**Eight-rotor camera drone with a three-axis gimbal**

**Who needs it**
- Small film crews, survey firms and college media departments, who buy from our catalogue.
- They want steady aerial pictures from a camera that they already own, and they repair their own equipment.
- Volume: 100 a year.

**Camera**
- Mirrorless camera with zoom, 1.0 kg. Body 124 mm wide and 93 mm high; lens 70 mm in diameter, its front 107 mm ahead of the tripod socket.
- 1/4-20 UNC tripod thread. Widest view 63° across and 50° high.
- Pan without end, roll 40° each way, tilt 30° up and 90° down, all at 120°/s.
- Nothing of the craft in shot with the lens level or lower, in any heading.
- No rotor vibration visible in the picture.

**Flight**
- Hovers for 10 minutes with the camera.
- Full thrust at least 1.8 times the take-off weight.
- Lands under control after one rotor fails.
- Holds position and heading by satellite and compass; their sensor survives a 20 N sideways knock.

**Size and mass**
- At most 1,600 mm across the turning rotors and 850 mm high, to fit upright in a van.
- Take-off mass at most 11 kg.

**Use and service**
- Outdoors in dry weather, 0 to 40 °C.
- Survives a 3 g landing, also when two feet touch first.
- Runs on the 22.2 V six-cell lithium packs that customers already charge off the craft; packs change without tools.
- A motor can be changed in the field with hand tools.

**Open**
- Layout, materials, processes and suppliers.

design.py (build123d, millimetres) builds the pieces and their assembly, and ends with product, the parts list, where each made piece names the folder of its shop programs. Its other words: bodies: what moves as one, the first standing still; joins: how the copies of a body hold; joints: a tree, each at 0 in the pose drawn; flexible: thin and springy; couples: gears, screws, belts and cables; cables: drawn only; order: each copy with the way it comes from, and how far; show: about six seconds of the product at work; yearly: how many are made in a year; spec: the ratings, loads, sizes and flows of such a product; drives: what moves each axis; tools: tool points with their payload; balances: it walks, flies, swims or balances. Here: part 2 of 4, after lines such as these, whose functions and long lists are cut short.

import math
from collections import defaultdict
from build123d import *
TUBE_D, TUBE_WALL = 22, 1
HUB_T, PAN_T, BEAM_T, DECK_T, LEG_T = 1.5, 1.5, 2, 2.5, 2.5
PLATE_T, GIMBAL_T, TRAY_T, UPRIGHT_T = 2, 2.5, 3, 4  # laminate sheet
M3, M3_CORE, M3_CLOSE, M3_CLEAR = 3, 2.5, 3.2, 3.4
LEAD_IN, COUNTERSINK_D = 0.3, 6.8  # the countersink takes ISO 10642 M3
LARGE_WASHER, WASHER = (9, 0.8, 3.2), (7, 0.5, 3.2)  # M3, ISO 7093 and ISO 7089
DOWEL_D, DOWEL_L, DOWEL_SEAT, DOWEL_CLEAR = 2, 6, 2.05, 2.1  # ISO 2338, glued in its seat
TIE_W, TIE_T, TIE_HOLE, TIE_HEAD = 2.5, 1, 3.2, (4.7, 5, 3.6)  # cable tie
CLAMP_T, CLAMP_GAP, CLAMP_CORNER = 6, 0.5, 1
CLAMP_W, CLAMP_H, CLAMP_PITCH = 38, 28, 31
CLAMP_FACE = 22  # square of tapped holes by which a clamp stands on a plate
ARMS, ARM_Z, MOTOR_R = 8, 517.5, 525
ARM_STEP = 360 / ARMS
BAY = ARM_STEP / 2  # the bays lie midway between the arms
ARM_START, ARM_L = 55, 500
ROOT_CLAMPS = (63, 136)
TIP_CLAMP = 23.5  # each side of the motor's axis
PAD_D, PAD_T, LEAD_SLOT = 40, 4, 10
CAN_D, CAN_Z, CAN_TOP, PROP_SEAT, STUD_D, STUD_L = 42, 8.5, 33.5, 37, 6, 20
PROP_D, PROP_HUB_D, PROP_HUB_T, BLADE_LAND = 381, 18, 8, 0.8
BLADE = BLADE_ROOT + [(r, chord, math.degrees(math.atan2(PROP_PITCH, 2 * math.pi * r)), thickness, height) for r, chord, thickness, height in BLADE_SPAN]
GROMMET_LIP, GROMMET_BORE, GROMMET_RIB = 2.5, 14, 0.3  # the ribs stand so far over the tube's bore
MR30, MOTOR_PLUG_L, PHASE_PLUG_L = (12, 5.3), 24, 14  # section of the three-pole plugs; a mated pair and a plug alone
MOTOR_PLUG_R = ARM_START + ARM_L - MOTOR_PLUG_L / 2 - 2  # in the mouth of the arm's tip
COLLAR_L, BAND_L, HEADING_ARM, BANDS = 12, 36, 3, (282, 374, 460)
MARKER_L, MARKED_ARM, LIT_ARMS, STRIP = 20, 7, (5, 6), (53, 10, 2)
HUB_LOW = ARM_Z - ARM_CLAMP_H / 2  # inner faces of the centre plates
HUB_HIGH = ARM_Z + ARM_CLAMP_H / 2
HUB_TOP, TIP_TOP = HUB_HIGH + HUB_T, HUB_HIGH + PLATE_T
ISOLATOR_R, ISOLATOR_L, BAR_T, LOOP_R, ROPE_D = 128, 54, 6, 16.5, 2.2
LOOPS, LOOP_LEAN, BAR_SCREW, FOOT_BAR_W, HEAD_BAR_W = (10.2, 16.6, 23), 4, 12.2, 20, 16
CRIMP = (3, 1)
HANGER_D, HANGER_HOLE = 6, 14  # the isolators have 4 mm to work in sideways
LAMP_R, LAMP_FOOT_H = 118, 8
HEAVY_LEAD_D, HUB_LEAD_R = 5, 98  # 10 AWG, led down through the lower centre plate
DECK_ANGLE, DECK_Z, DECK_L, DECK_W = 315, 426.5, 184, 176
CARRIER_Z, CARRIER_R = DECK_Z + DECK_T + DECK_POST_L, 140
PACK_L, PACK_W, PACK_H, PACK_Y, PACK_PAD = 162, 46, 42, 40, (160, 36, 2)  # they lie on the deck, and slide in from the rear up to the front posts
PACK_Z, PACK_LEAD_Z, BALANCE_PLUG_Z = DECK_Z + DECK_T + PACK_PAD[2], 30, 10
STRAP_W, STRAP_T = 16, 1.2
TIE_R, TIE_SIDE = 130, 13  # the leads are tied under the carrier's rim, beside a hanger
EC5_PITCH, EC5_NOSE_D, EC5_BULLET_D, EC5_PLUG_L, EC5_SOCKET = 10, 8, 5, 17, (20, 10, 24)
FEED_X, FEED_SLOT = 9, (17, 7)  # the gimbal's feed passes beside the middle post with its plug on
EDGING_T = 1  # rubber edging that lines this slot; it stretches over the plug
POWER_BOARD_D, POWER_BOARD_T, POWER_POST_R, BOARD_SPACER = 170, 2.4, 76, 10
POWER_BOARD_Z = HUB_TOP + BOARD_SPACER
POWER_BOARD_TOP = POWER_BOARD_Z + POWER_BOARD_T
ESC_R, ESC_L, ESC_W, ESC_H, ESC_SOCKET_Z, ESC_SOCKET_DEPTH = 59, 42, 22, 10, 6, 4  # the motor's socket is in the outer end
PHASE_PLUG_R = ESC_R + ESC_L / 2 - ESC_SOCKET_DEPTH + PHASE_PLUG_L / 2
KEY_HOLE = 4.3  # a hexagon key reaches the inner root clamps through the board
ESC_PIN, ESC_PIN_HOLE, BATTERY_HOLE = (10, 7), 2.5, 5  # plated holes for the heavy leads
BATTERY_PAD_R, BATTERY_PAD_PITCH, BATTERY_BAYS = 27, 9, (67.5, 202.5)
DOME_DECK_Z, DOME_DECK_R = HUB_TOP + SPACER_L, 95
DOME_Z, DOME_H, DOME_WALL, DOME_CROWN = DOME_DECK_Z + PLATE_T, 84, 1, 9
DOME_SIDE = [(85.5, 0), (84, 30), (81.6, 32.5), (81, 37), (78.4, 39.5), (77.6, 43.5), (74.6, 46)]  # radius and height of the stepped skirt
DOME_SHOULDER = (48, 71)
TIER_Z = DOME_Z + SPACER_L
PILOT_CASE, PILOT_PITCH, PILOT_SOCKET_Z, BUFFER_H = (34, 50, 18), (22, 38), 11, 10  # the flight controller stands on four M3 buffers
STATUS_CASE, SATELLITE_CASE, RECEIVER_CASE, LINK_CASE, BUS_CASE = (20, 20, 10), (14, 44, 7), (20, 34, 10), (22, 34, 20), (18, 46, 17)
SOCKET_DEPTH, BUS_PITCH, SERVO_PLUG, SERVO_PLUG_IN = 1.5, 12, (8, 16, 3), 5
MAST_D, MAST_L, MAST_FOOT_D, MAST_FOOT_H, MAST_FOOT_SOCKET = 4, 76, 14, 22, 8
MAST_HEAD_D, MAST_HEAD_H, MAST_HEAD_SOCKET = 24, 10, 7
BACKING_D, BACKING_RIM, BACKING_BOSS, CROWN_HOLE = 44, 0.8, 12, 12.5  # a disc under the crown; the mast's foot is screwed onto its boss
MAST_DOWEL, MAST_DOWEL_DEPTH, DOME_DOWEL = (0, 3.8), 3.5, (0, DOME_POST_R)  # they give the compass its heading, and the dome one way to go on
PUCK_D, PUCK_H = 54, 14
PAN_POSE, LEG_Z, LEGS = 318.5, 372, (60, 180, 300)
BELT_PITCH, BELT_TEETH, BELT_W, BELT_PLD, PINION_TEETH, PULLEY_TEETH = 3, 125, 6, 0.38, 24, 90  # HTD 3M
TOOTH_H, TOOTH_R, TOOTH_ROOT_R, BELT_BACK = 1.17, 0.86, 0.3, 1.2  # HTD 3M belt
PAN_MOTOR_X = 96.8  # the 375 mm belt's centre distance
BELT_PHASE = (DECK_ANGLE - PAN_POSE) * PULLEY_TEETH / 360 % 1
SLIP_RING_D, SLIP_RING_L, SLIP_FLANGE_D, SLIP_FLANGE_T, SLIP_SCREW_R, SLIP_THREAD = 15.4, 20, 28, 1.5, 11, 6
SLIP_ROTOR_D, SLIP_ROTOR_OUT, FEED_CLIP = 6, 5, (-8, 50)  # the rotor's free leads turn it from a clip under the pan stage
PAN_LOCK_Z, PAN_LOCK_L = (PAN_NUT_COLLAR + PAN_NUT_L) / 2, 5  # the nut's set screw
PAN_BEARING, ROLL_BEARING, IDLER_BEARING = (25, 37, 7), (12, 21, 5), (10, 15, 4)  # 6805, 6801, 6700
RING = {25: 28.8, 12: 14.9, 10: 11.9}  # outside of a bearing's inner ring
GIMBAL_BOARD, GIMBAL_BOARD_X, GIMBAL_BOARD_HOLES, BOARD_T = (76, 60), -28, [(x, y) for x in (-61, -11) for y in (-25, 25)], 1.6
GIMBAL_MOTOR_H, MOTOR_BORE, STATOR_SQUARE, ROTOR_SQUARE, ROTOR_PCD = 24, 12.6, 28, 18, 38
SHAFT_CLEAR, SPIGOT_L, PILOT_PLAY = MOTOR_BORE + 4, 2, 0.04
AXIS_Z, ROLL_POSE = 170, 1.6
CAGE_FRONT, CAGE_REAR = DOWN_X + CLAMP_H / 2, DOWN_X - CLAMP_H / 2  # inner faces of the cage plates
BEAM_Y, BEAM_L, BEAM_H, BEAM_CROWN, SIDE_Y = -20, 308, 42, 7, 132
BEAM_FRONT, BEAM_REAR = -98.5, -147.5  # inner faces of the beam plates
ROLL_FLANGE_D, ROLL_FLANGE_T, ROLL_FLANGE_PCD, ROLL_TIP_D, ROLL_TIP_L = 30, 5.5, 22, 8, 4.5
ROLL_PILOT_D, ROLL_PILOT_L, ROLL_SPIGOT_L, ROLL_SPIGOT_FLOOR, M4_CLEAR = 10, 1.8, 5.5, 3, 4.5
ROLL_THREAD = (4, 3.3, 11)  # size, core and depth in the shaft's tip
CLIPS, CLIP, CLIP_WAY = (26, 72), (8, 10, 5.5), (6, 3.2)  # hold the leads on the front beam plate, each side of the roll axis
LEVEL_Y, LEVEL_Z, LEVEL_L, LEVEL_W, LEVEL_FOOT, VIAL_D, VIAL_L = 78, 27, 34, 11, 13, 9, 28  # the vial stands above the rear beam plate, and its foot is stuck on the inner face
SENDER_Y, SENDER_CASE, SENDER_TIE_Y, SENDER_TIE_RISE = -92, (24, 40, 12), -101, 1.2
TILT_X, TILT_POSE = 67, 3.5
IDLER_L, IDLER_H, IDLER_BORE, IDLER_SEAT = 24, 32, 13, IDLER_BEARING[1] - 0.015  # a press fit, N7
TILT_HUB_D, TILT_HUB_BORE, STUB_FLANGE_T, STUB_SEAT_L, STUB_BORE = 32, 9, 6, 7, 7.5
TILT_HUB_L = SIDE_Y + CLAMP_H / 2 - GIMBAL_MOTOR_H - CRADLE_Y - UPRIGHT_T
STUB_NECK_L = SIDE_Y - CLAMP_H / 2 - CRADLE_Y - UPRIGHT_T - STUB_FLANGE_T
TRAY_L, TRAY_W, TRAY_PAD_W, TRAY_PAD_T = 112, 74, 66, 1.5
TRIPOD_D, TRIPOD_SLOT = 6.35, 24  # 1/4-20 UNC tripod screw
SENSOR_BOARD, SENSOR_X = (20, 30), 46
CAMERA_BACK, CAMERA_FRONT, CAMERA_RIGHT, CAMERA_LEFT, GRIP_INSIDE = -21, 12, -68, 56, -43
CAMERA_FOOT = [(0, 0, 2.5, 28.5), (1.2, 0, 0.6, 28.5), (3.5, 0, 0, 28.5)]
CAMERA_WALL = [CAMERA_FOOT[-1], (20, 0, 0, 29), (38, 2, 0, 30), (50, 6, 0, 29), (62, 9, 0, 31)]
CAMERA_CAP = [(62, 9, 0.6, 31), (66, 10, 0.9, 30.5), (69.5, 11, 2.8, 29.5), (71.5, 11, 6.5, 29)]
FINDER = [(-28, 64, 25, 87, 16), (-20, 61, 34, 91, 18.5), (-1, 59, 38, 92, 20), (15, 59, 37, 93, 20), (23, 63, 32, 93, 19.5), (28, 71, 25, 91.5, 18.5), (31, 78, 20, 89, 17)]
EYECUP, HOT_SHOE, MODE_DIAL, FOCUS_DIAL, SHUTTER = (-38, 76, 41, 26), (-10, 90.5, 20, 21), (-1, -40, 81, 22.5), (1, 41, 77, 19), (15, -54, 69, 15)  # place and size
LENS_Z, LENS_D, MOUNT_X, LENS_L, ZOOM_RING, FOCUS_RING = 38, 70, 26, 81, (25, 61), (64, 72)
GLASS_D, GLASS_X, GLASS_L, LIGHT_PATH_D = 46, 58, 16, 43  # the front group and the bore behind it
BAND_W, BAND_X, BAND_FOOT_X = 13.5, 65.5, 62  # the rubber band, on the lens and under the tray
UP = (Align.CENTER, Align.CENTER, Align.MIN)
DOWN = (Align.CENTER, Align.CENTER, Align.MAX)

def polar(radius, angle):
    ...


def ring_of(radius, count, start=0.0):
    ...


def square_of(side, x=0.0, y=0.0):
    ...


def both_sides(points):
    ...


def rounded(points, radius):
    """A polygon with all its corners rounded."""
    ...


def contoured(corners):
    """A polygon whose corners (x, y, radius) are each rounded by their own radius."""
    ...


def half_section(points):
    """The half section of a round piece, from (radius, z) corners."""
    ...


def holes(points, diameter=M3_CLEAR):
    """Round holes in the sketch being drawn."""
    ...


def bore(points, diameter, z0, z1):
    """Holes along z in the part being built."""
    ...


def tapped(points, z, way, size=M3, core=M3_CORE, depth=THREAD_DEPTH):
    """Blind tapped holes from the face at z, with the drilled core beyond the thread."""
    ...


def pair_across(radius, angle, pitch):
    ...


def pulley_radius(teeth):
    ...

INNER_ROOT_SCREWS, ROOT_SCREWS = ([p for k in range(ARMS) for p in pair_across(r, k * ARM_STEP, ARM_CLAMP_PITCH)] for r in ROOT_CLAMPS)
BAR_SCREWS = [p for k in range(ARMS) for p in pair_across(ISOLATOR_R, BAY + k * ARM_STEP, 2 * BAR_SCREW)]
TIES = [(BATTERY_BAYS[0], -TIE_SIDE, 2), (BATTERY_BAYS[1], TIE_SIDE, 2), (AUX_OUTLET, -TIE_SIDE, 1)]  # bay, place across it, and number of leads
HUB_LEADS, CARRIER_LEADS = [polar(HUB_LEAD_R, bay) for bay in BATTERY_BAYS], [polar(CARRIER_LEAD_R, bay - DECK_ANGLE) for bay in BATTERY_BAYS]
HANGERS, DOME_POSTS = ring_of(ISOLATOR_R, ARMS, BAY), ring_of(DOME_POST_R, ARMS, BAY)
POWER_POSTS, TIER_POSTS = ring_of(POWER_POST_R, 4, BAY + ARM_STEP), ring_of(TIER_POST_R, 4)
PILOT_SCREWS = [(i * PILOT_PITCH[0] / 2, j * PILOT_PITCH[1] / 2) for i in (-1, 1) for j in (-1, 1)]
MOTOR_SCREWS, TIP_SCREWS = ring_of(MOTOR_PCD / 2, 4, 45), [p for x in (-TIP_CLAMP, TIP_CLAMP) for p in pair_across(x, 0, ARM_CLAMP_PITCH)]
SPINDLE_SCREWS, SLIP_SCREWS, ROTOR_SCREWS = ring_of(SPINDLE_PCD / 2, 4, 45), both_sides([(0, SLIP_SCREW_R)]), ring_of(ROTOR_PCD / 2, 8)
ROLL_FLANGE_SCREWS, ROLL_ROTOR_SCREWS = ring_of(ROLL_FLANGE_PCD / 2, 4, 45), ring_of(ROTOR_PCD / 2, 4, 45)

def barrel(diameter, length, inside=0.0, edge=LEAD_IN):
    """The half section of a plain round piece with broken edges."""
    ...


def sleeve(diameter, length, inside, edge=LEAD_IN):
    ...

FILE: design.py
def make_roll_shaft():
    """z = 0 is the face on the front beam plate, and +z runs aft."""
    flange, seat, neck, tip = ROLL_FLANGE_D / 2, ROLL_BEARING[0] / 2, RING[ROLL_BEARING[0]] / 2 - 0.05, (ROLL_TIP_D - PILOT_PLAY) / 2
    shoulder, seat_end, pilot = BEAM_FRONT - CAGE_FRONT, BEAM_FRONT - BEAM_REAR - 0.5, seat - PILOT_PLAY / 2
    end = seat_end + ROLL_TIP_L
    with BuildPart() as shaft:
        revolve(half_section([(0, -BEAM_T), (pilot - LEAD_IN, -BEAM_T), (pilot, LEAD_IN - BEAM_T), (pilot, 0), (flange, 0), (flange, ROLL_FLANGE_T), (neck, ROLL_FLANGE_T),
                              (neck, shoulder), (seat, shoulder), (seat, seat_end - 0.5), (seat - 0.5, seat_end), (tip, seat_end), (tip, end - LEAD_IN), (tip - LEAD_IN, end), (0, end)]), Axis.Z)
        tapped([(0, 0)], end, -1, *ROLL_THREAD)
        bore(ROLL_FLANGE_SCREWS, M3, 0, ROLL_FLANGE_T)
    return shaft.part


def make_roll_spigot():
    """It centres the rear beam plate and the motor's hollow shaft on the roll shaft's tip; z = 0 is its shoulder on the plate, and +z runs aft."""
    pilot, body, socket, floor = (ROLL_PILOT_D - PILOT_PLAY) / 2, (MOTOR_BORE - PILOT_PLAY) / 2, ROLL_TIP_D / 2, ROLL_SPIGOT_L - ROLL_SPIGOT_FLOOR
    with BuildPart() as spigot:
        revolve(half_section([(socket + LEAD_IN, -ROLL_PILOT_L), (pilot - LEAD_IN, -ROLL_PILOT_L), (pilot, LEAD_IN - ROLL_PILOT_L), (pilot, 0), (body, 0),
                              *barrel(2 * body, ROLL_SPIGOT_L, M4_CLEAR)[3:], (M4_CLEAR / 2, floor), (socket, floor), (socket, LEAD_IN - ROLL_PILOT_L)]), Axis.Z)
    return spigot.part


def make_tilt_hub():
    """z = 0 is the face on the motor; a spigot centres it in the hollow shaft."""
    spigot = (MOTOR_BORE - PILOT_PLAY) / 2
    with BuildPart() as hub:
        revolve(half_section([(0, -SPIGOT_L), (spigot - LEAD_IN, -SPIGOT_L), (spigot, LEAD_IN - SPIGOT_L), (spigot, 0), *barrel(TILT_HUB_D, TILT_HUB_L)[1:]]), Axis.Z)
        bore([(0, 0)], TILT_HUB_BORE, -SPIGOT_L, TILT_HUB_L)
        bore(square_of(ROTOR_SQUARE), M3_CLOSE, 0, TILT_HUB_L)
    return hub.part


def make_idler_stub():
    """z = 0 is the face on the upright."""
    flange, neck, seat = TILT_HUB_D / 2 + 1, RING[IDLER_BEARING[0]] / 2 - 0.05, IDLER_BEARING[0] / 2
    shoulder = STUB_FLANGE_T + STUB_NECK_L
    end = shoulder + STUB_SEAT_L
    with BuildPart() as stub:
        revolve(half_section([(0, 0), (flange, 0), (flange, STUB_FLANGE_T - 1), (flange - 1, STUB_FLANGE_T), (neck, STUB_FLANGE_T), (neck, shoulder),
                              (seat, shoulder), (seat, end - 0.5), (seat - 0.5, end), (0, end)]), Axis.Z)
        bore([(0, 0)], STUB_BORE, 0, end)  # the sensor and video leads pass here with their JST SH plugs on
        bore(square_of(ROTOR_SQUARE), M3, 0, STUB_FLANGE_T)
    return stub.part


def make_idler_block():
    """The tilt axis is z, the side tube's axis x; the bearing goes in from the top."""
    top = CLAMP_H / 2
    with BuildPart() as block:
        with BuildSketch():
            RectangleRounded(IDLER_L, IDLER_H, CLAMP_CORNER)
        extrude(amount=top, both=True)
        Hole(IDLER_BORE / 2)
        bore([(0, 0)], IDLER_SEAT, top, top - IDLER_BEARING[2])
        chamfer(block.faces().sort_by(Axis.Z)[-1].inner_wires()[0].edges(), LEAD_IN)
        with Locations(Plane.YZ):
            Hole(IDLER_BORE / 2)
            with GridLocations(CLAMP_FACE, CLAMP_FACE, 2, 2):
                Hole(M3_CLOSE / 2)
    return block.part


# ======== Dome and propellers
def dome_line():
    """The dome's outer face in section, from the flange's rim to the hole in its crown."""
    (foot, _), *steps = DOME_SIDE
    with BuildLine(Plane.XZ, mode=Mode.PRIVATE) as line:
        FilletPolyline((DOME_DECK_R, DOME_WALL), (foot, DOME_WALL), *steps, radius=1.4)
        ThreePointArc(steps[-1], DOME_SHOULDER, (DOME_CROWN, DOME_H))
        Line((DOME_CROWN, DOME_H), (CROWN_HOLE / 2, DOME_H))
    return line.wire()


def make_dome():
    with BuildPart() as dome:
        revolve(Face(dome_line().offset_2d(DOME_WALL, Kind.INTERSECTION, Side.LEFT)), Axis.Z)
        bore(DOME_POSTS, M3_CLEAR, -1, DOME_WALL + 0.1)
        bore([DOME_DOWEL], DOWEL_CLEAR, -1, DOME_WALL + 0.1)
    return dome.part


def crown_inside():
    """The centre and radius of the dome's inner arc, in section."""
    arc = Edge.make_three_point_arc(DOME_SIDE[-1], DOME_SHOULDER, (DOME_CROWN, DOME_H))
    return arc.arc_center.X, arc.arc_center.Y - DOME_H, arc.radius - DOME_WALL


def backing_height(radius):
    """Of the dome's inner face, from the top of its crown."""
    x, z, r = crown_inside()
    return z + math.sqrt(r ** 2 - (radius - x) ** 2)


BACKING_T = round(BACKING_RIM - backing_height(BACKING_D / 2), 1)


def make_mast_backing():
    """Its top follows the dome, to which it is bonded; z = 0 is its boss's face, flush with the crown."""
    (x, z, r), rim, boss = crown_inside(), BACKING_D / 2, BACKING_BOSS / 2
    flat = x + math.sqrt(r ** 2 - (DOME_WALL + z) ** 2)
    with BuildPart() as disc:
        with BuildSketch(Plane.XZ):
            with BuildLine():
                edge = (rim, backing_height(rim))
                Polyline(edge, (rim, -BACKING_T), (0, -BACKING_T), (0, 0), (boss - LEAD_IN, 0), (boss, -LEAD_IN), (boss, -DOME_WALL), (flat, -DOME_WALL))
                RadiusArc((flat, -DOME_WALL), edge, r)
            make_face()
        revolve(axis=Axis.Z)
        bore([(0, 0)], M3_CLEAR, 0, -BACKING_T)
        bore([MAST_DOWEL], DOWEL_CLEAR, 0, -BACKING_T)
    return disc.part


def blade_section(radius, chord, angle, thickness, height):
    """A flat-bottomed aerofoil across x, its leading edge towards +y, with a small land on both edges."""
    run, rise = polar(chord, angle)
    hump = [(0, 0), (0.2, 0.42), (0.45, 0.82), (0.68, 1), (0.88, 0.72), (1, 0)]
    top, bottom = ([Vector(radius, run * (s - 0.5), height + rise * (s - 0.5) + side * BLADE_LAND / 2 + share * h * (thickness - BLADE_LAND)) for s, h in hump]
                   for side, share in ((1, 0.85), (-1, -0.15)))
    spots = [s for s, _ in hump]
    return Wire([Edge.make_spline(top, parameters=spots), Edge.make_line(top[-1], bottom[-1]),
                 Edge.make_spline(bottom, parameters=spots), Edge.make_line(bottom[0], top[0])])


def blade():
    return Solid.make_loft([blade_section(*row) for row in BLADE])


def make_anticlockwise_propeller():
    """The blades' roots are as wide as the solid hub, and run out of it without a corner."""
    with BuildPart() as prop:
        revolve(half_section(barrel(PROP_HUB_D, PROP_HUB_T)), Axis.Z)
        with PolarLocations(0, 2):
            add(blade())
        bore([(0, 0)], STUD_D + 0.1, 0, PROP_HUB_T)
    return prop.part


def make_clockwise_propeller():
    with BuildPart() as prop:
        add(mirror(make_anticlockwise_propeller(), Plane.XZ, mode=Mode.PRIVATE))
    return prop.part


# ======== Circuit boards, bare
def make_power_board():
    with BuildPart() as board:
        with BuildSketch():
            Circle(POWER_BOARD_D / 2)
            holes(POWER_POSTS, M3_CLOSE)
            holes(INNER_ROOT_SCREWS, KEY_HOLE)
            holes([p for bay in BATTERY_BAYS for p in pair_across(BATTERY_PAD_R, bay, BATTERY_PAD_PITCH)], BATTERY_HOLE)
            holes([p for k in range(ARMS) for p in pair_across(ESC_R + ESC_PIN[0], k * ARM_STEP, 2 * ESC_PIN[1])], ESC_PIN_HOLE)
        extrude(amount=POWER_BOARD_T)
    return board.part


def make_gimbal_board():
    with BuildPart() as board:
        with BuildSketch():
            with Locations((GIMBAL_BOARD_X, 0)):
                RectangleRounded(*GIMBAL_BOARD, 3)
            holes(GIMBAL_BOARD_HOLES, M3_CLOSE)
        extrude(amount=BOARD_T)
    return board.part


def make_sensor_board():
    with BuildPart() as board:
        with BuildSketch():
            RectangleRounded(*SENSOR_BOARD, 2)
        extrude(amount=BOARD_T)
    return board.part

# ======== Bought units
def make_motor_base():
    with BuildPart() as base:
        revolve(half_section([(5.5, 0), (17, 0), (19, 2), (19, CAN_Z - 0.5), (17.5, CAN_Z - 0.5), (17.5, 4), (7.5, 4), (7.5, 31), (5.5, 31)]), Axis.Z)
        with BuildSketch(Plane.YZ), Locations((0, 5.6)):
            SlotOverall(13, 2.8)
        window = extrude(amount=20, mode=Mode.PRIVATE) - Solid.make_cylinder(10, 9)
        with PolarLocations(0, 4):
            add(window, mode=Mode.SUBTRACT)  # cooling slots
        with Locations((13.5, 0)):
            Box(5, 9.4, 10, mode=Mode.SUBTRACT)  # the leads leave here
        bore(MOTOR_SCREWS, M3, 0, 4)
    return base.part


def windings(inner, outer, stack, overhang, teeth):
    """A wound stator about z = 0: the yoke, the teeth's shoes, and a coil on each tooth."""
    root = outer - min(outer - inner - 2, 11)
    with BuildPart() as stator:
        with BuildSketch():
            Circle(outer)
            Circle(inner, mode=Mode.SUBTRACT)
            with PolarLocations(outer, teeth, 180 / teeth):
                Rectangle(2 * (outer - root), 1, mode=Mode.SUBTRACT)
        extrude(amount=stack / 2, both=True)
        width = 2 * math.pi * (root + 0.5) / teeth - 1.3
        with BuildSketch(Plane.YZ.offset(root + 0.5)):
            SlotOverall(stack + 2 * overhang, width, rotation=90)
        coil = extrude(amount=outer - root - 2, mode=Mode.PRIVATE)
        with PolarLocations(0, teeth):
            add(coil)
    return stator.part


def make_motor_stator():
    return windings(7.5, 17.5, 15, 3, 12)


def bearing_pair(inside, outside, width, span):
    with BuildPart() as pair:
        for z in (0, span - width):
            with Locations((0, 0, z)):
                Cylinder(outside / 2, width, align=UP)
        Hole(inside / 2 + 0.03)
    return pair.part


def make_motor_bearings():  # two 685
    return bearing_pair(5, 11, 5, 29)


def make_motor_can():
    with BuildPart() as can:
        revolve(half_section(barrel(CAN_D, CAN_TOP - CAN_Z, CAN_D - 2.6, 0.6)), Axis.Z)
        with BuildSketch(Plane.XY.offset(4)), PolarLocations(18.9, 14):
            Rectangle(2, 6.5)  # magnets
        extrude(amount=16)
    return can.part


def make_motor_hub():
    r, stud = CAN_D / 2, STUD_D / 2
    with BuildPart() as hub:
        revolve(half_section([(0, 0.5), (2.5, 0.5), (2.5, 31.2), (4, 31.2), (4, CAN_TOP), (r - 0.6, CAN_TOP), (r - 2.5, CAN_TOP + 2.5), (9, CAN_TOP + 2.5), (9, PROP_SEAT),
                              (stud, PROP_SEAT), (stud, PROP_SEAT + STUD_L - 0.6), (stud - 0.6, PROP_SEAT + STUD_L), (0, PROP_SEAT + STUD_L)]), Axis.Z)
        bore(ring_of(13.8, 6), 7, CAN_TOP, PROP_SEAT)  # cooling holes
    return hub.part


def stator_height(motor):
    return GIMBAL_MOTOR_H - 5.5 - motor[2] / 2


def gimbal_motor_base(motor):
    with BuildPart() as base:
        revolve(half_section([(12, 0), (motor[3] / 2 - 1, 0), (motor[3] / 2, 1), (motor[3] / 2, 4), (14, 4), (14, 19), (12, 19)]), Axis.Z)
        bore(square_of(STATOR_SQUARE), M3, 0, 4)
    return base.part


def gimbal_motor_rotor(motor):
    can, stator, stack, _, _, poles, _ = motor
    r, top, shaft = can / 2, GIMBAL_MOTOR_H, MOTOR_BORE / 2
    middle = stator_height(motor)
    with BuildPart() as rotor:
        revolve(half_section([(shaft, 0.5), (7.5, 0.5), (7.5, top - 4), (22, top - 4), (22, top - 2.5), (r - 1.7, top - 2.5), (r - 1.7, middle - stack / 2 - 1),
                              (r, middle - stack / 2 - 1), (r, top - 1), (r - 1, top), (shaft, top)]), Axis.Z)
        with BuildSketch(Plane.XY.offset(top)) as windows:
            Circle(r - 4)
            Circle(23.5, mode=Mode.SUBTRACT)
            with PolarLocations(r / 2, 6, 30):
                Rectangle(r, 4, mode=Mode.SUBTRACT)  # spokes
            fillet(windows.vertices(), 1.5)
        extrude(amount=-4, mode=Mode.SUBTRACT)
        with BuildSketch(Plane.XY.offset(middle)), PolarLocations(stator / 2 + 1.4, poles):
            Rectangle(2, 0.75 * math.pi * stator / poles)  # magnets
        extrude(amount=stack / 2, both=True)
        bore(square_of(ROTOR_SQUARE) + ring_of(ROTOR_PCD / 2, 8), M3, top - 4, top)
    return rotor.part


def gimbal_motor_stator(motor):
    return windings(14, motor[1] / 2, motor[2], motor[6], motor[4])


def make_gimbal_motor_bearings():  # two 6802
    return bearing_pair(15, 24, 5, 18)


def bearing_ring(bearing, outer):
    inside, outside, width = bearing
    with BuildPart() as ring:
        Cylinder((outside if outer else RING[inside]) / 2, width, align=UP)
        Hole((RING[inside] + 0.3 if outer else inside) / 2)
    return ring.part


def belt_point(s, height):
    """The point s along the belt's pitch line and so far outside it; the large pulley is at the origin."""
    r1, r2 = (n * BELT_PITCH / (2 * math.pi) for n in (PULLEY_TEETH, PINION_TEETH))
    a = math.asin((r1 - r2) / PAN_MOTOR_X)
    run, wrap = PAN_MOTOR_X * math.cos(a), r1 * (math.pi / 2 + a)
    side, s = math.copysign(1, s), abs(s)
    if s < wrap:
        return -(r1 + height) * math.cos(s / r1), side * (r1 + height) * math.sin(s / r1)
    if s < wrap + run:
        return (r1 + height) * math.sin(a) + (s - wrap) * math.cos(a), side * ((r1 + height) * math.cos(a) - (s - wrap) * math.sin(a))
    t = math.pi / 2 - a - (s - wrap - run) / r2
    return PAN_MOTOR_X + (r2 + height) * math.cos(t), side * (r2 + height) * math.sin(t)


def make_pan_belt():
    foot, bend = TOOTH_R + TOOTH_ROOT_R, TOOTH_ROOT_R * (1 - math.sqrt(0.5))
    flank = [(foot, 0), (TOOTH_R + bend, bend), (TOOTH_R, TOOTH_ROOT_R)]  # along the belt, and depth
    tooth = [*((-u, depth) for u, depth in flank), (0, TOOTH_H), *flank[::-1]]
    teeth = [[belt_point((k - BELT_TEETH // 2 - BELT_PHASE) * BELT_PITCH + u, 0.02 - BELT_PLD - depth) for u, depth in tooth] for k in range(BELT_TEETH)]
    inside = Wire([edge for points, following in zip(teeth, [*teeth[1:], teeth[0]])
                   for edge in (*(Edge.make_three_point_arc(*points[k:k + 3]) for k in (0, 2, 4)), Edge.make_line(points[-1], following[0]))])
    r1, r2 = (pulley_radius(n) + BELT_BACK for n in (PULLEY_TEETH, PINION_TEETH))
    touch = math.degrees(math.acos((r1 - r2) / PAN_MOTOR_X))
    (x1, y1), (x2, y2) = polar(r1, touch), polar(r2, touch)
    with BuildPart() as belt:
        with BuildSketch():
            with BuildLine():
                ThreePointArc((x1, y1), (-r1, 0), (x1, -y1))
                Line((x1, -y1), (PAN_MOTOR_X + x2, -y2))
                ThreePointArc((PAN_MOTOR_X + x2, -y2), (PAN_MOTOR_X + r2, 0), (PAN_MOTOR_X + x2, y2))
                Line((PAN_MOTOR_X + x2, y2), (x1, y1))
            make_face()
            add(Face(inside), mode=Mode.SUBTRACT)
        extrude(amount=BELT_W / 2, both=True)
    return belt.part


def make_isolator_rope():
    """z = 0 is the underside of the lower bar, x points away from the hub."""
    with BuildPart() as rope:
        for y in LOOPS:
            for side in (-1, 1):
                with Locations(Location((0, side * y, BAR_T / 2 + LOOP_R), (90 - side * LOOP_LEAN, 0, 0))):
                    Torus(LOOP_R, ROPE_D / 2)
    return rope.part


def isolator_bar(z, width, hole, screws):
    end = ISOLATOR_L / 2
    with BuildPart() as bar:
        with BuildSketch(Plane.XY.offset(z)):
            add(rounded([(4.5, -end), (width / 2, 0), (4.5, end), (-4.5, end), (-width / 2, 0), (-4.5, -end)], 2.5))
            holes([(0, 0)], hole)
            if screws:
                holes(screws, M3)
        extrude(amount=BAR_T)
        add(make_isolator_rope(), mode=Mode.SUBTRACT)
    return bar.part


def make_isolator_foot():
    return isolator_bar(0, FOOT_BAR_W, HANGER_HOLE, both_sides([(0, BAR_SCREW)]))


def make_isolator_head():
    with BuildPart() as bar:
        add(isolator_bar(2 * LOOP_R, HEAD_BAR_W, M3_CLEAR, []))
        bore(both_sides([(0, y) for y in LOOPS]), CRIMP[0], 2 * LOOP_R + BAR_T, 2 * LOOP_R + BAR_T - CRIMP[1])  # a crimp over each loop
    return bar.part


def block(length, width, height, corner, edge=0.0):
    """A cased unit, standing on z = 0."""
    with BuildPart() as case:
        with BuildSketch():
            RectangleRounded(length, width, corner)
        extrude(amount=height)
        if edge:
            fillet(case.edges().group_by(Axis.Z)[-1], edge)
    return case.part


def make_lamp_foot():
    return block(14, 13, LAMP_FOOT_H, 2)


def make_lamp():
    with BuildPart() as lamp:
        with BuildSketch(Plane.YZ.offset(-10)), Locations((0, 6)):
            SlotOverall(27, 12)
        extrude(amount=18)
        fillet(lamp.edges().filter_by(Plane.YZ), 2)
        with Locations((-2, 0, 6)):
            Cylinder(2.5, 37, rotation=(90, 0, 0))  # the sleeve's pinched ends
    return lamp.part


def make_lamp_lenses():
    with BuildPart() as lenses:
        with BuildSketch(Plane.YZ.offset(8)), Locations((0, 6)), GridLocations(8, 1, 3, 1):
            Circle(3)
        extrude(amount=2.5)
        fillet(lenses.edges().group_by(Axis.X)[-1], 2)
    return lenses.part


def make_speed_controller():
    with BuildPart() as case:
        add(block(ESC_L, ESC_W, ESC_H, 2, 0.8))
        with BuildSketch(Plane.YZ.offset(ESC_L / 2)), Locations((0, ESC_SOCKET_Z)):
            SlotOverall(*MR30)
        extrude(amount=-ESC_SOCKET_DEPTH, mode=Mode.SUBTRACT)
    return case.part


def cased(length, width, height, corner, seam):
    """A unit whose lid meets its base in a seam at that height."""
    with BuildPart() as case:
        add(block(length, width, height, corner, corner / 3))
        with BuildSketch(Plane.XY.offset(seam)):
            Rectangle(length + 1, width + 1)
            RectangleRounded(length - 0.8, width - 0.8, corner - 0.4, mode=Mode.SUBTRACT)
        extrude(amount=0.6, mode=Mode.SUBTRACT)
    return case.part


def sockets(places, width, height):
    """Shallow sockets in the case being built; each place is a point on a wall, and the angle towards which that wall looks."""
    with Locations(*[Location(spot, (0, 0, angle)) for spot, angle in places]):
        Box(2 * SOCKET_DEPTH, width, height, mode=Mode.SUBTRACT)


def make_flight_controller():
    length, width, height = PILOT_CASE
    with BuildPart() as case:
        add(cased(*PILOT_CASE, 4, 3))
        sockets([((length / 2, 0, PILOT_SOCKET_Z), 0)], 26, 6)
        sockets([((0, side * width / 2, PILOT_SOCKET_Z), 90) for side in (-1, 1)], 18, 6)
        bore(PILOT_SCREWS, M3, 0, 7)
        with Locations(*[(x, y, height) for x, y in PILOT_SCREWS]):
            Cone(1.5, 2.2, 0.7, align=DOWN, mode=Mode.SUBTRACT)  # the lid's screws
    return case.part


def make_status_lamp():
    length, width, height = STATUS_CASE
    with BuildPart() as case:
        add(cased(*STATUS_CASE, 3, 2))
        with Locations((0, 0, height)):
            Cone(6, 4.5, 2, align=UP)  # lens
        sockets([((0, -width / 2, 5.5), 90)], 8, 3)  # USB
    return case.part


def make_satellite_receiver():
    with BuildPart() as case:
        add(cased(*SATELLITE_CASE, 3, 2))
    return case.part


def make_receiver():
    length, width, height = RECEIVER_CASE
    with BuildPart() as case:
        add(cased(*RECEIVER_CASE, 3, 2))
        sockets([((length / 2, -2, 6), 0)], 8, 3)  # the bind button's well
        with Locations((0, width / 2, height / 2)):
            Box(SERVO_PLUG[0], 2 * SERVO_PLUG_IN, SERVO_PLUG[2], mode=Mode.SUBTRACT)
    return case.part


def make_servo_plug():
    with BuildPart() as plug:
        Box(*SERVO_PLUG, align=(Align.CENTER, Align.MIN, Align.CENTER))
        with Locations((0, SERVO_PLUG[1] - 5, SERVO_PLUG[2] / 2)), GridLocations(2.54, 1, 3, 1):
            Box(1.4, 5, 1, mode=Mode.SUBTRACT)  # the contacts' latches
    return plug.part


def make_data_link():
    length, width, height = LINK_CASE
    with BuildPart() as case:
        add(cased(*LINK_CASE, 3, 3))
        with Locations((length / 2, 0, height)), GridLocations(1, 4, 1, 7):
            Box(length, 2, 2 * (height - 6), mode=Mode.SUBTRACT)  # cooling ribs
    return case.part


def make_bus_hub():
    """It hangs by its face at z = 0."""
    length, width, height = BUS_CASE
    with BuildPart() as case:
        add(cased(*BUS_CASE, 6, 3))
        sockets([((length / 2, y, height / 2), 0) for y in (-BUS_PITCH, 0, BUS_PITCH)], 9, 6)
    return case.part


def make_buffer():
    """Waisted gel: on four of them the flight controller swings at 28 Hz upright and about 15 sideways, far under the rotors' 80 and 160."""
    with BuildPart() as buffer:
        revolve(half_section([(0, 0), (4, 0), (4, 5), (2.5, 6.5), (2.5, BUFFER_H - 2), (4, BUFFER_H - 1), (4, BUFFER_H), (0, BUFFER_H)]), Axis.Z)
        with Locations((0, 0, BUFFER_H)):
            Cylinder(M3 / 2, 5, align=UP)
        bore([(0, 0)], M3, 0, 4.8)
    return buffer.part


def make_puck():
    r = PUCK_D / 2
    with BuildPart() as puck:
        with BuildSketch(Plane.XZ):
            with BuildLine():
                Polyline((0, PUCK_H), (0, 0), (r - 9, 0))
                ThreePointArc((r - 9, 0), (r - 2.5, 2.4), (r, 7.5))
                ThreePointArc((r, 7.5), (r - 1.5, 10), (r - 5, 11.5))
                ThreePointArc((r - 5, 11.5), (r / 2, 13.1), (0, PUCK_H))
            make_face()
        revolve(axis=Axis.Z)
    return puck.part


def make_buzzer():
    return sleeve(14, 9, 2, 0.5)


def make_pack():
    """It lies on z = 0; its leads leave the end at -x."""
    with BuildPart() as pack:
        Box(PACK_L, PACK_W, PACK_H, align=UP)
        fillet(pack.edges().filter_by(Axis.X), 3)
        with BuildSketch(Plane.YZ.offset(-PACK_L / 2)), Locations((0, BALANCE_PLUG_Z)):
            Rectangle(18, 8)  # the seven-way balance plug, folded back
        extrude(amount=-4)
    return pack.part


def band(width, height, thickness, breadth, corner):
    """A closed band round x, whose opening stands on z = 0."""
    with BuildPart() as loop:
        with BuildSketch(Plane.YZ), Locations((0, height / 2)):
            RectangleRounded(width + 2 * thickness, height + 2 * thickness, corner + thickness)
            RectangleRounded(width, height, corner, mode=Mode.SUBTRACT)
        extrude(amount=breadth / 2, both=True)
    return loop.part


def make_pack_strap():
    """Round the deck, whose underside is z = 0, the pad and the pack."""
    return band(PACK_W, DECK_T + PACK_PAD[2] + PACK_H, STRAP_T, STRAP_W, 0.3)


def make_ec5_plug():
    """Its leads enter at the top, and the noses point down from z = 0."""
    with BuildPart() as plug:
        with BuildSketch():
            with GridLocations(EC5_PITCH, 1, 2, 1):
                Circle(4.9)
            Rectangle(EC5_PITCH, 6)
        extrude(amount=EC5_PLUG_L)
        with GridLocations(EC5_PITCH, 1, 2, 1):
            Cylinder(EC5_NOSE_D / 2, 7.5, align=DOWN)
        bore(pair_across(0, 90, EC5_PITCH), EC5_BULLET_D, -7.5, -1)
    return plug.part


def make_ec5_socket():
    """Its mouth is at z = 0."""
    width, height, length = EC5_SOCKET
    with BuildPart() as socket:
        with BuildSketch():
            RectangleRounded(width, height, 3)
        extrude(amount=-length)
        bore(pair_across(0, 90, EC5_PITCH), EC5_NOSE_D, -8, 0)
    return socket.part


def make_xt60_plug():
    with BuildPart() as plug:
        with BuildSketch(Plane.XZ):
            Polygon((-8, 0), (5.5, 0), (8, 2.5), (8, 5.5), (5.5, 8), (-8, 8), align=None)
        extrude(amount=10, both=True)
        with BuildSketch(Plane.XZ.offset(10)), Locations((0, 4)), GridLocations(7.2, 1, 2, 1):
            Circle(2.2)
        extrude(amount=-7, mode=Mode.SUBTRACT)
    return plug.part


def make_mr30_plug(length):
    with BuildPart() as plug:
        with BuildSketch(Plane.YZ):
            SlotOverall(*MR30)
        extrude(amount=length / 2, both=True)
    return plug.part


def tube_bung(hole, wall=TUBE_WALL):
    """The tube's end lies on z = 0, and the tube runs down from it; the ribs are drawn unsqueezed."""
    r, inside = TUBE_D / 2, TUBE_D / 2 - wall
    ribs = [p for z in (-2, -4.5) for p in ((inside, z), (inside + GROMMET_RIB, z), (inside, z - 1.5))]
    with BuildPart() as bung:
        revolve(half_section([(hole / 2, GROMMET_LIP), (r - 1, GROMMET_LIP), (r, GROMMET_LIP - 1), (r, 0), (inside, 0), *ribs, (inside - 1, -7), (inside - 2, -7), (inside - 2, 0), (hole / 2, 0)]), Axis.Z)
    return bung.part


def panel_grommet(hole, panel, inside, outside, lip):
    """The plate's underside lies on z = 0."""
    with BuildPart() as grommet:
        with Locations((0, 0, -lip), (0, 0, panel)):
            Cylinder(outside / 2, lip, align=UP)
        fillet(grommet.edges().filter_by(GeomType.CIRCLE), lip / 3)
        Cylinder(hole / 2, panel, align=UP)
        Hole(inside / 2)
    return grommet.part


def make_feed_grommet():
    """It lines the deck's slot; the deck's underside lies on z = 0."""
    length, width = FEED_SLOT
    with BuildPart() as edging:
        for z, height, lip in ((-EDGING_T, EDGING_T, EDGING_T), (0, DECK_T, 0), (DECK_T, EDGING_T, EDGING_T)):
            with BuildSketch(Plane.XY.offset(z)):
                SlotOverall(length + 2 * lip, width + 2 * lip, rotation=90)
                SlotOverall(length - 2 * EDGING_T, width - 2 * EDGING_T, rotation=90, mode=Mode.SUBTRACT)
            extrude(amount=height)
    return edging.part


def cable_tie(width, height):
    """Round x, with its head on top."""
    with BuildPart() as tie:
        add(band(width, height, TIE_T, TIE_W, 0.2))
        with Locations((0, 0, height)):
            Box(*TIE_HEAD, align=UP)
    return tie.part


def make_lead_tie(leads):
    """Through the carrier, whose far face is z = 0, and over the heavy leads."""
    return cable_tie(leads * HEAVY_LEAD_D, HUB_T + HEAVY_LEAD_D)


def make_sender_tie():
    """Round the rear beam plate, whose inner face is z = 0, and the video sender."""
    return cable_tie(BEAM_H + SENDER_TIE_RISE, BEAM_T + SENDER_CASE[2])


def make_lead_clip():
    """It stands on z = 0; the leads run along x."""
    with BuildPart() as clip:
        add(block(*CLIP, 1))
        with Locations((0, 0, 1)):
            Box(CLIP[0], *CLIP_WAY, align=UP, mode=Mode.SUBTRACT)
            Box(CLIP[0], 1.2, CLIP[2], align=UP, mode=Mode.SUBTRACT)
    return clip.part


def make_slip_ring():
    """It hangs from its flange, whose underside is z = 0."""
    with BuildPart() as case:
        Cylinder(SLIP_FLANGE_D / 2, SLIP_FLANGE_T, align=UP)
        Cylinder(SLIP_RING_D / 2, SLIP_RING_L, align=DOWN)
        bore([(0, 0)], SLIP_ROTOR_D + 0.1, -SLIP_RING_L, -2)
        bore(SLIP_SCREWS, M3_CLOSE, 0, SLIP_FLANGE_T)
    return case.part


def make_slip_ring_rotor():
    with BuildPart() as rotor, Locations((0, 0, -SLIP_RING_L - SLIP_ROTOR_OUT)):
        Cylinder(SLIP_ROTOR_D / 2, SLIP_RING_L + SLIP_ROTOR_OUT - 2.1, align=UP)
    return rotor.part


def camera_plan(z, fall, inset, grip):
    back, front, right, left, inside = CAMERA_BACK + inset, CAMERA_FRONT - inset, CAMERA_RIGHT + inset, CAMERA_LEFT - inset, GRIP_INSIDE - inset
    corners = [(back, right, 11 - inset), (grip - inset, right, 13 - inset), (grip - inset, inside - 2, 9 - inset), (front, inside + 3, 4), (front, left, 8 - inset), (back, left, 11 - inset)]
    stretch = 1 / math.cos(math.radians(fall))
    return (Location((0, 0, z), (0, fall, 0)) * contoured([(x * stretch, y, radius) for x, y, radius in corners])).face()


def finder_section(x, foot, foot_half, top, top_half):
    corners = both_sides([(foot, foot_half, 1.5), (top, top_half, 6)])
    return (Plane((x, 0, 0), x_dir=(0, 0, 1), z_dir=(1, 0, 0)) * contoured(corners)).face()


def dial(x, y, top, diameter):
    """A knurled wheel on its collar."""
    with BuildPart() as wheel:
        with BuildSketch(Plane.XY.offset(top)):
            Circle(diameter / 2)
            with PolarLocations(diameter / 2, 20):
                Circle(0.7, mode=Mode.SUBTRACT)
        extrude(amount=-5.5)
        with Locations((0, 0, top)):
            Cylinder(diameter / 2 - 1.5, 16, align=DOWN)
            Cone(diameter / 2 - 1.5, diameter / 2 - 3, 0.8, align=UP)
    return Pos(x, y) * wheel.part


def make_camera():
    with BuildPart() as camera:
        for plans in (CAMERA_FOOT, CAMERA_WALL, CAMERA_CAP):
            loft([camera_plan(*row) for row in plans])
        loft([finder_section(*row) for row in FINDER])
        with Locations((MOUNT_X, 0, LENS_Z)):
            Cylinder(LENS_D / 2 - 1.5, MOUNT_X - CAMERA_FRONT + 2, rotation=(0, 90, 0), align=DOWN)  # lens mount
            Cylinder(LENS_D / 2 + 1, 20, rotation=(0, 90, 0), align=UP, mode=Mode.SUBTRACT)
        x, z, width, height = EYECUP
        for step, inset in ((0, 2.5), (3, 0), (12, 2)):
            with BuildSketch(Plane.YZ.offset(x + step)), Locations((0, z)):
                RectangleRounded(width - 2 * inset, height - 2 * inset, 9 - inset)
        loft(ruled=True)
        with BuildSketch(Plane.YZ.offset(x)), Locations((0, z)):
            RectangleRounded(24, 14, 4)  # eyepiece
        extrude(amount=4, mode=Mode.SUBTRACT)
        with BuildSketch(Plane.YZ.offset(CAMERA_BACK + 2)), Locations((4, 31)):
            RectangleRounded(80, 50, 3)  # folding screen
        extrude(amount=-6)
        add([dial(*MODE_DIAL), dial(*FOCUS_DIAL)])
        x, y, z, diameter = SHUTTER
        with Locations(Location((x, y, z), (0, CAMERA_CAP[-1][1], 0))):
            Cylinder(diameter / 2, 6, align=DOWN)
            Cone(diameter / 2, diameter / 2 - 1.5, 1.5, align=UP)
            Cylinder(diameter / 4, 3, align=UP)  # shutter button in its collar
            with Locations((-13, -4, 0), (-20, -3, 0)):
                Cylinder(2.5, 4)
        x, z, length, width = HOT_SHOE
        with Locations((x, 0, z)):
            Box(length, width, 8)
            with Locations((0, 0, 1.9)):
                Box(length, width - 7, 4, align=UP, mode=Mode.SUBTRACT)
            with Locations((length - 2, 0, 1.2)), GridLocations(3, 13, 3, 2):
                Box(1.2, 10, 4, align=UP, mode=Mode.SUBTRACT)  # microphones
        bore([(0, 0)], TRIPOD_D, 0, 6.5)
    return camera.part


def make_lens():
    r, glass, (zoom, zoom_end), (focus, focus_end) = LENS_D / 2, GLASS_D / 2, ZOOM_RING, FOCUS_RING
    barrel_side = [(r - 4, 0), (r - 1.2, 2), (r - 0.8, zoom - 1), (r, zoom), (r, zoom_end), (r - 1.2, zoom_end + 0.5), (r - 1.2, focus - 0.5), (r - 0.4, focus), (r - 0.4, focus_end),
                   (r - 2, focus_end + 0.5), (r - 2, LENS_L - 5), (r - 1.2, LENS_L - 4.5), (r - 1.2, LENS_L - 0.6), (r - 1.8, LENS_L)]
    seat = GLASS_X + GLASS_L - 4
    mouth = [(r - 4, LENS_L), (r - 4, LENS_L - 3), (r - 8, LENS_L - 4), (r - 8, LENS_L - 6), (glass - 1, seat + 1), (glass - 1, seat + 0.4), (glass, seat + 0.05), (glass, GLASS_X)]
    with BuildPart() as lens:
        revolve(half_section([(LIGHT_PATH_D / 2, 0), *barrel_side, *mouth, (LIGHT_PATH_D / 2, GLASS_X)]), Axis.Z)
    return lens.part


def make_lens_glass():
    with BuildPart() as glass:
        with BuildSketch(Plane.XZ):
            with BuildLine():
                rim, crown = (GLASS_D / 2 - 0.03, GLASS_L - 4), (0, GLASS_L)
                Polyline(crown, (0, 0), (rim[0], 0), rim)
                RadiusArc(rim, crown, -68)
            make_face()
        revolve(axis=Axis.Z)
    return glass.part


def make_lens_band():
    """Round the lens and under the tray, about the camera's tripod socket."""
    r, half, under = LENS_D / 2, TRAY_W / 2, -TRAY_PAD_T - TRAY_T
    touch = polar(r, math.degrees(math.acos(r / math.hypot(half, LENS_Z + TRAY_PAD_T)) - math.atan2(LENS_Z + TRAY_PAD_T, half)))
    with BuildPart() as band:
        with BuildSketch(Plane.YZ.offset(BAND_X)):
            with BuildLine():
                ThreePointArc((touch[0], LENS_Z + touch[1]), (0, LENS_Z + r), (-touch[0], LENS_Z + touch[1]))
                Polyline((-touch[0], LENS_Z + touch[1]), (-half, -TRAY_PAD_T), (-half, under), (half, under), (half, -TRAY_PAD_T), (touch[0], LENS_Z + touch[1]))
            inside = make_face()
            offset(amount=1)
            add(inside, mode=Mode.SUBTRACT)
        extrude(amount=BAND_W, both=True)
        run = [(BAND_FOOT_X, under - 2), (BAND_FOOT_X, 0), (BAND_X, LENS_Z), (BAND_X, LENS_Z + r + 2)]
        with BuildSketch(Plane.XZ):
            Polygon(*((x + BAND_W / 2, z) for x, z in run), *((x - BAND_W / 2, z) for x, z in reversed(run)), align=None)
        extrude(amount=TRAY_W, both=True, mode=Mode.INTERSECT)
    return band.part


def make_tripod_screw():  # 1/4-20 UNC
    with BuildPart() as screw:
        Cylinder(8, 4, align=UP)
        Cylinder(TRIPOD_D / 2, 9.5, align=DOWN)
        with Locations((0, 0, 4)):
            Box(16, 1.8, 3, mode=Mode.SUBTRACT)
    return screw.part


def make_video_sender():
    """z = 0 lies on the beam plate; the aerial hangs towards -y."""
    with BuildPart() as sender:
        add(block(*SENDER_CASE, 2, 1))
        with Locations(Location((0, -20, 7), (90, 0, 0))):
            Cylinder(4, 9, align=UP)
            Cylinder(2, 50, align=UP)
    return sender.part


def make_aerial_cap():
    with BuildPart() as cap:
        Cylinder(14, 15, align=UP)
        fillet(cap.edges().filter_by(GeomType.CIRCLE), 5)
    return cap.part


def make_level():
    """The vial's axis is x; the holder's foot reaches down to -z."""
    with BuildPart() as holder:
        with BuildSketch(Plane.YZ):
            Circle(LEVEL_W / 2)
            Rectangle(LEVEL_W, LEVEL_FOOT, align=(Align.CENTER, Align.MAX))
        extrude(amount=LEVEL_L / 2, both=True)
        with Locations((0, 0, -VIAL_D / 3)):
            Box(VIAL_L, LEVEL_W, LEVEL_W, align=UP, mode=Mode.SUBTRACT)
        add(make_level_vial(), mode=Mode.SUBTRACT)
    return holder.part


def make_level_vial():
    with BuildPart() as vial:
        Cylinder(VIAL_D / 2, VIAL_L, rotation=(0, 90, 0))
    return vial.part


# ======== Standard fasteners
def screw(size, length, head, key, socket):
    with BuildPart() as piece:
        revolve(half_section([(0, -length), (size / 2 - 0.35, -length), (size / 2, 0.35 - length), *head, (0, head[-1][1])]), Axis.Z)
        with BuildSketch(Plane.XY.offset(head[-1][1])):
            RegularPolygon(key / 2, 6, major_radius=False)
        extrude(amount=-socket, mode=Mode.SUBTRACT)
    return piece.part


def make_cap_screw(length, size=M3):  # ISO 4762
    r, key = {3: (2.75, 2.5), 4: (3.5, 3)}[size]
    return screw(size, length, [(size / 2, 0), (r, 0), (r, 0.9 * size), (0.9 * r, size)], key, 0.55 * size)


def make_button_screw(length):  # ISO 7380 M3
    return screw(M3, length, [(1.5, 0), (2.85, 0), (2.85, 0.25), (2.6, 0.66), (2, 1.25), (1.2, 1.65)], 2, 1.05)


def make_countersunk_screw(length):  # ISO 10642 M3
    return screw(M3, length, [(1.5, -1.86), (3.36, 0)], 2, 1.1)


def make_nylon_screw():  # ISO 14583 M3 x 8
    return screw(M3, 8, [(1.5, 0), (2.8, 0), (2.8, 1.3), (2.2, 2), (1.5, 2.4)], 2.4, 1.2)


def make_set_screw():  # ISO 4026 M3 with a nylon tip
    return screw(M3, PAN_LOCK_L, [(M3 / 2, 0)], 1.5, 2)


def make_nut(size, flats, height, collar=0.0):  # ISO 4032, or with a collar ISO 10511
    with BuildPart() as nut:
        with BuildSketch():
            RegularPolygon(flats / 2, 6, major_radius=False)
        extrude(amount=height)
        if collar:
            with Locations((0, 0, height)):
                Cone(0.47 * flats, 0.4 * flats, collar, align=UP)
        Hole(size / 2)
    return nut.part


# ======== Where each copy stands, on which body, and in which order it is fitted
PLACES, BODIES, JOINS = defaultdict(list), defaultdict(list), []
X, Y, Z = Vector(1, 0, 0), Vector(0, 1, 0), Vector(0, 0, 1)

AIRFRAME = Location()
DECK = Rot(0, 0, DECK_ANGLE)
PAN = Rot(0, 0, PAN_POSE)
ROLL = PAN * Pos(0, 0, AXIS_Z) * Rot(ROLL_POSE, 0, 0)
TILT_MOUNT = ROLL * Pos(TILT_X, BEAM_Y, 0)
CRADLE = TILT_MOUNT * Rot(0, -TILT_POSE, 0)
ARM = [Rot(0, 0, k * ARM_STEP) for k in range(ARMS)]
MOTOR_Z = TIP_TOP + PAD_T


def at(origin, z_dir=Z, x_dir=None):
    return Location(Plane(origin, x_dir=x_dir or (Y if abs(Vector(z_dir).X) > 0.9 else X), z_dir=z_dir))


def level(points, z, way=Z):
    return [at((x, y, z), way) for x, y in points]


def across(points, x, way):
    """Places on a plate that stands across the x axis, from its (y, z) holes."""
    return [at((x, y, z), way) for y, z in points]


def beside(points, y, way):
    """Places on a plate that stands across the y axis, from its (x, z) holes."""
    return [at((x, y, z), way) for x, z in points]


def half_at(origin, along, back):
    """A clamp half on a tube that runs along one direction, with its back towards another."""
    return at(origin, along, back.cross(along))


def point(frame, *p):
    return [round(v, 3) for v in (frame * Pos(*p)).position]


def heading(frame, way):
    return [round(v, 6) + 0.0 for v in (frame * Pos(*way)).position - frame.position]


def join(first, others, how):
    """A split clamp is named by the half on the side of its screws' heads."""
    JOINS.extend([first, other, how] for other in others)

class Bench:
    """A sub-assembly: its copies are placed in its frame, and listed in the order in which they are fitted."""

    def __init__(self, name, frame, body):
        self.name, self.frame, self.body, self.steps = name, frame, body, []

    def copy(self, piece, place, body=None):
        PLACES[piece].append(self.frame * place)
        name = f"{piece}-{len(PLACES[piece])}"
        BODIES[body or self.body].append(name)
        return name

    def step(self, names, way, travel):
        self.steps.append({"put": names, "from": heading(self.frame, way), "travel": travel} if self.steps else {"put": names})
        return names

    def put(self, piece, places, way=None, travel=30, body=None):
        """Copies of one piece. They come from the given way, or else down their own z axis."""
        return self.step([self.copy(piece, place, body) for place in places], way or heading(places[0], Z), travel)

    def screws(self, kind, length, places, body=None):
        return self.put(f"{kind} screw M3x{length}", places, travel=length + 2, body=body)

    def washed(self, kind, length, places, large=False):
        """Screws with a washer under each head."""
        piece, (_, thickness, _) = ("Large washer M3", LARGE_WASHER) if large else ("Washer M3", WASHER)
        self.put(piece, places)
        return self.screws(kind, length, [place * Pos(0, 0, thickness) for place in places])

    def wind(self, piece, places):
        names = [self.copy(piece, place) for place in places]
        self.steps.append({"put": names, "in_place": "wound"})
        return names

    def fit(self, other, way, travel):
        self.steps.append({"group": other.name, "steps": other.steps})
        self.steps.append({"put": ["@" + other.name], **({"from": heading(self.frame, way), "travel": travel} if len(self.steps) > 1 else {})})

    def bearing(self, name, place, way, travel, inner, outer):
        return self.step([self.copy(f"{name} inner ring", place, inner), self.copy(f"{name} outer ring", place, outer)], way, travel)

    def gimbal_motor(self, name, motor, place, way, fixed, moving, stator_turn=0.0):
        parts = [("base", 0), ("stator", stator_height(motor)), ("bearings", 1)]
        names = [self.copy(f"{name} motor {part}", place * Location((0, 0, z), (0, 0, stator_turn)), fixed) for part, z in parts]
        return self.step([*names, self.copy(f"{name} motor rotor", place, moving)], way, 30)

    def clamp_seat(self, origin, along, back, way):
        """The tapped half of a clamp that stands on a plate."""
        self.put("Tapped gimbal clamp", [half_at(origin, along, -back)], way)

    def clamp_cap(self, origin, along, back):
        """Its other half: laid on the tube from the side of back, and drawn down by two screws while it is still free to move."""
        cap = self.put("Gimbal clamp", [half_at(origin, along, back)], back)
        self.screws("Cap", 25, [at(Vector(origin) + back * (CLAMP_H / 2) + back.cross(along) * (side * CLAMP_PITCH / 2), back) for side in (-1, 1)])
        return cap

    def standing_clamp(self, origin, along, back, way):
        self.clamp_seat(origin, along, back, way)
        return self.clamp_cap(origin, along, back)


def build_arm(k):
    """An arm with its motor; also gives its tube."""
    rotor, tip = f"rotor {k + 1}", ARM[k] * Pos(MOTOR_R, 0, 0)
    mount = Bench(f"motor mount {k + 1}", tip, "airframe")
    parts = [("base", 0, None), ("stator", 20.5, None), ("bearings", 2, None), ("can", CAN_Z, rotor), ("hub", 0, rotor)]
    mount.step([mount.copy(f"Motor {part}", Pos(0, 0, MOTOR_Z + z), body) for part, z, body in parts], Z, 0)
    mount.put("Motor pad", [Pos(0, 0, TIP_TOP)], -Z)
    mount.put("Motor plate", [Pos(0, 0, HUB_HIGH)], -Z)
    mount.screws("Button", 10, level(MOTOR_SCREWS, HUB_HIGH, -Z))
    halves = lambda radius, back: [half_at((radius + x, 0, ARM_Z), X, back) for x in (-TIP_CLAMP, TIP_CLAMP)]
    mount.put("Tapped arm clamp", halves(0, Z), -Z)
    mount.screws("Cap", 8, level(TIP_SCREWS, TIP_TOP))

    arm = Bench(f"arm {k + 1}", ARM[k], "airframe")
    arm_tube, = arm.put("Arm tube", [at((ARM_START, 0, ARM_Z), X)])
    join(arm_tube, arm.put("Root collar", [at((ROOT_CLAMPS[1] + CLAMP_T / 2 + 0.2, 0, ARM_Z), X)], -X, 110), "glue")
    for r in BANDS if k == HEADING_ARM else ():
        join(arm_tube, arm.put("Heading band", [at((r, 0, ARM_Z), X)], X, ARM_START + ARM_L - r + 5), "glue")
    if k == MARKED_ARM:
        join(arm_tube, arm.put("Marker band", [at((MOTOR_R - TIP_CLAMP - CLAMP_T / 2 - 0.5, 0, ARM_Z), -X)], X, 85), "glue")
    arm.fit(mount, Z, 30)
    # The tip's clamps are drawn shut from below, metal on metal: no laminate lies under their screws' heads to creep, and a motor comes off with the arm's twist still set
    caps = arm.put("Arm clamp", halves(MOTOR_R, -Z), -Z)
    arm.screws("Button", 18, level([(MOTOR_R + x, y) for x, y in TIP_SCREWS], HUB_LOW, -Z))
    join(arm_tube, caps, "clamp")
    if k in LIT_ARMS:
        join(arm.put("Light strip", [at((MOTOR_R, 0, HUB_LOW), -Z)])[0], caps, "glue")  # by its own adhesive tape
    arm.put("Motor plug", [Pos(MOTOR_PLUG_R, 0, ARM_Z)], X, 50)  # mated outside and pushed in; the loop at the arm's root lets it out again
    for r, way in ((ARM_START, -X), (ARM_START + ARM_L, X)):
        join(arm_tube, arm.put("Grommet", [at((r, 0, ARM_Z), way)]), "press")
    return arm, arm_tube


def build_hub(main):
    """It is built in a jig, whose pins locate the clamps' halves, and which holds each arm at its length and twist until both its clamps are bolted through both plates."""
    main.put("Lower centre plate", [Pos(0, 0, HUB_LOW - HUB_T)])
    main.put("Plate grommet", level(HUB_LEADS, HUB_LOW - HUB_T))
    roots = lambda back: [main.put("Arm clamp", [arm * half_at((r, 0, ARM_Z), X, back) for arm in ARM], Z) for r in ROOT_CLAMPS]
    roots(-Z)
    tubes = []
    for k in range(ARMS):
        arm, arm_tube = build_arm(k)
        main.fit(arm, Z, 120)
        tubes.append(arm_tube)
    for arm_tube, *its_halves in zip(tubes, *roots(Z)):
        join(arm_tube, its_halves, "clamp")

    lid = Bench("upper centre plate", AIRFRAME, "airframe")
    plate, = lid.put("Upper centre plate", [Pos(0, 0, HUB_HIGH)])
    lid.put("Long spacer", level(DOME_POSTS, HUB_TOP))
    lid.put("Board spacer", level(POWER_POSTS, HUB_TOP))
    lid.screws("Button", 8, level(DOME_POSTS, HUB_HIGH, -Z))
    lid.screws("Button", 6, level(POWER_POSTS, HUB_HIGH, -Z))
    main.fit(lid, Z, 80)
    main.screws("Cap", 35, level(INNER_ROOT_SCREWS + ROOT_SCREWS, HUB_TOP))
    main.put("Nut", level(INNER_ROOT_SCREWS + ROOT_SCREWS, HUB_LOW - HUB_T, -Z))

    for arm in ARM:
        place = arm * Rot(0, 0, BAY) * Pos(ISOLATOR_R, 0, HUB_LOW)
        main.step([main.copy(f"Isolator {part}", place) for part in ("foot", "rope", "head")], Z, 80)
    main.screws("Button", 8, level(BAR_SCREWS, HUB_LOW - HUB_T, -Z))
    for arm in ARM:
        place = arm * Pos(LAMP_R, 0, HUB_TOP)
        foot, lamp, lenses = main.step([main.copy("Lamp foot", place), *(main.copy(part, place * Pos(0, 0, LAMP_FOOT_H)) for part in ("Lamp", "Lamp lenses"))], Z, 60)
        join(foot, [plate, lamp], "glue")  # the foot has adhesive tape on both faces
        join(lamp, [lenses], "glue")  # bonded by the lamp's maker


def build_power(main):
    power = Bench("power board", AIRFRAME, "airframe")
    board, = power.put("Power board", [Pos(0, 0, POWER_BOARD_Z)])
    controllers = power.put("Speed controller", [arm * Pos(ESC_R, 0, POWER_BOARD_TOP) for arm in ARM])
    join(board, controllers, "solder")
    main.fit(power, Z, 60)
    main.screws("Button", 6, level(POWER_POSTS, POWER_BOARD_TOP))
    # The board's leads go down through the grommets with bare bullets, which are snapped into their plugs later. Then they are tied, from below and 10 mm in from the open rim.
    for bay, y, leads in TIES:
        join("Carrier plate-1", main.wind("Cable tie" if leads > 1 else "Auxiliary tie", [Rot(0, 0, bay) * at((TIE_R, y, CARRIER_Z + HUB_T), -Z)]), "tie")
    for arm, controller in zip(ARM, controllers):
        plug = main.put("Phase plug", [arm * Pos(PHASE_PLUG_R, 0, POWER_BOARD_TOP + ESC_SOCKET_Z)], heading(arm, X), 10)
        join(controller, plug, "press")  # its sprung bullets hold it, and a hand pulls it out


PILOT = Rot(0, 0, DECK_ANGLE) * Pos(0, 0, TIER_Z + PLATE_T + BUFFER_H)
RECEIVER, REGULATOR, DATA_LINK, BUZZER = (Rot(0, 0, a) * Pos(r, 0, DOME_Z) for r, a in ((66, 213), (64, 45), (63, 306), (70, 331)))
STATUS_LAMP, SATELLITE = PILOT * Pos(2, 0, PILOT_CASE[2]), DECK * Pos(30, 0, TIER_Z + PLATE_T)
BUS_HUB = DECK * at((0, -33, TIER_Z), -Z, -Y)
RECEIVER_PLUG = RECEIVER * Pos(0, RECEIVER_CASE[1] / 2 - SERVO_PLUG_IN, RECEIVER_CASE[2] / 2)
MAST_Z = DOME_Z + DOME_H + MAST_FOOT_H - MAST_FOOT_SOCKET
PUCK_Z = MAST_Z + MAST_L - MAST_HEAD_SOCKET + MAST_HEAD_H
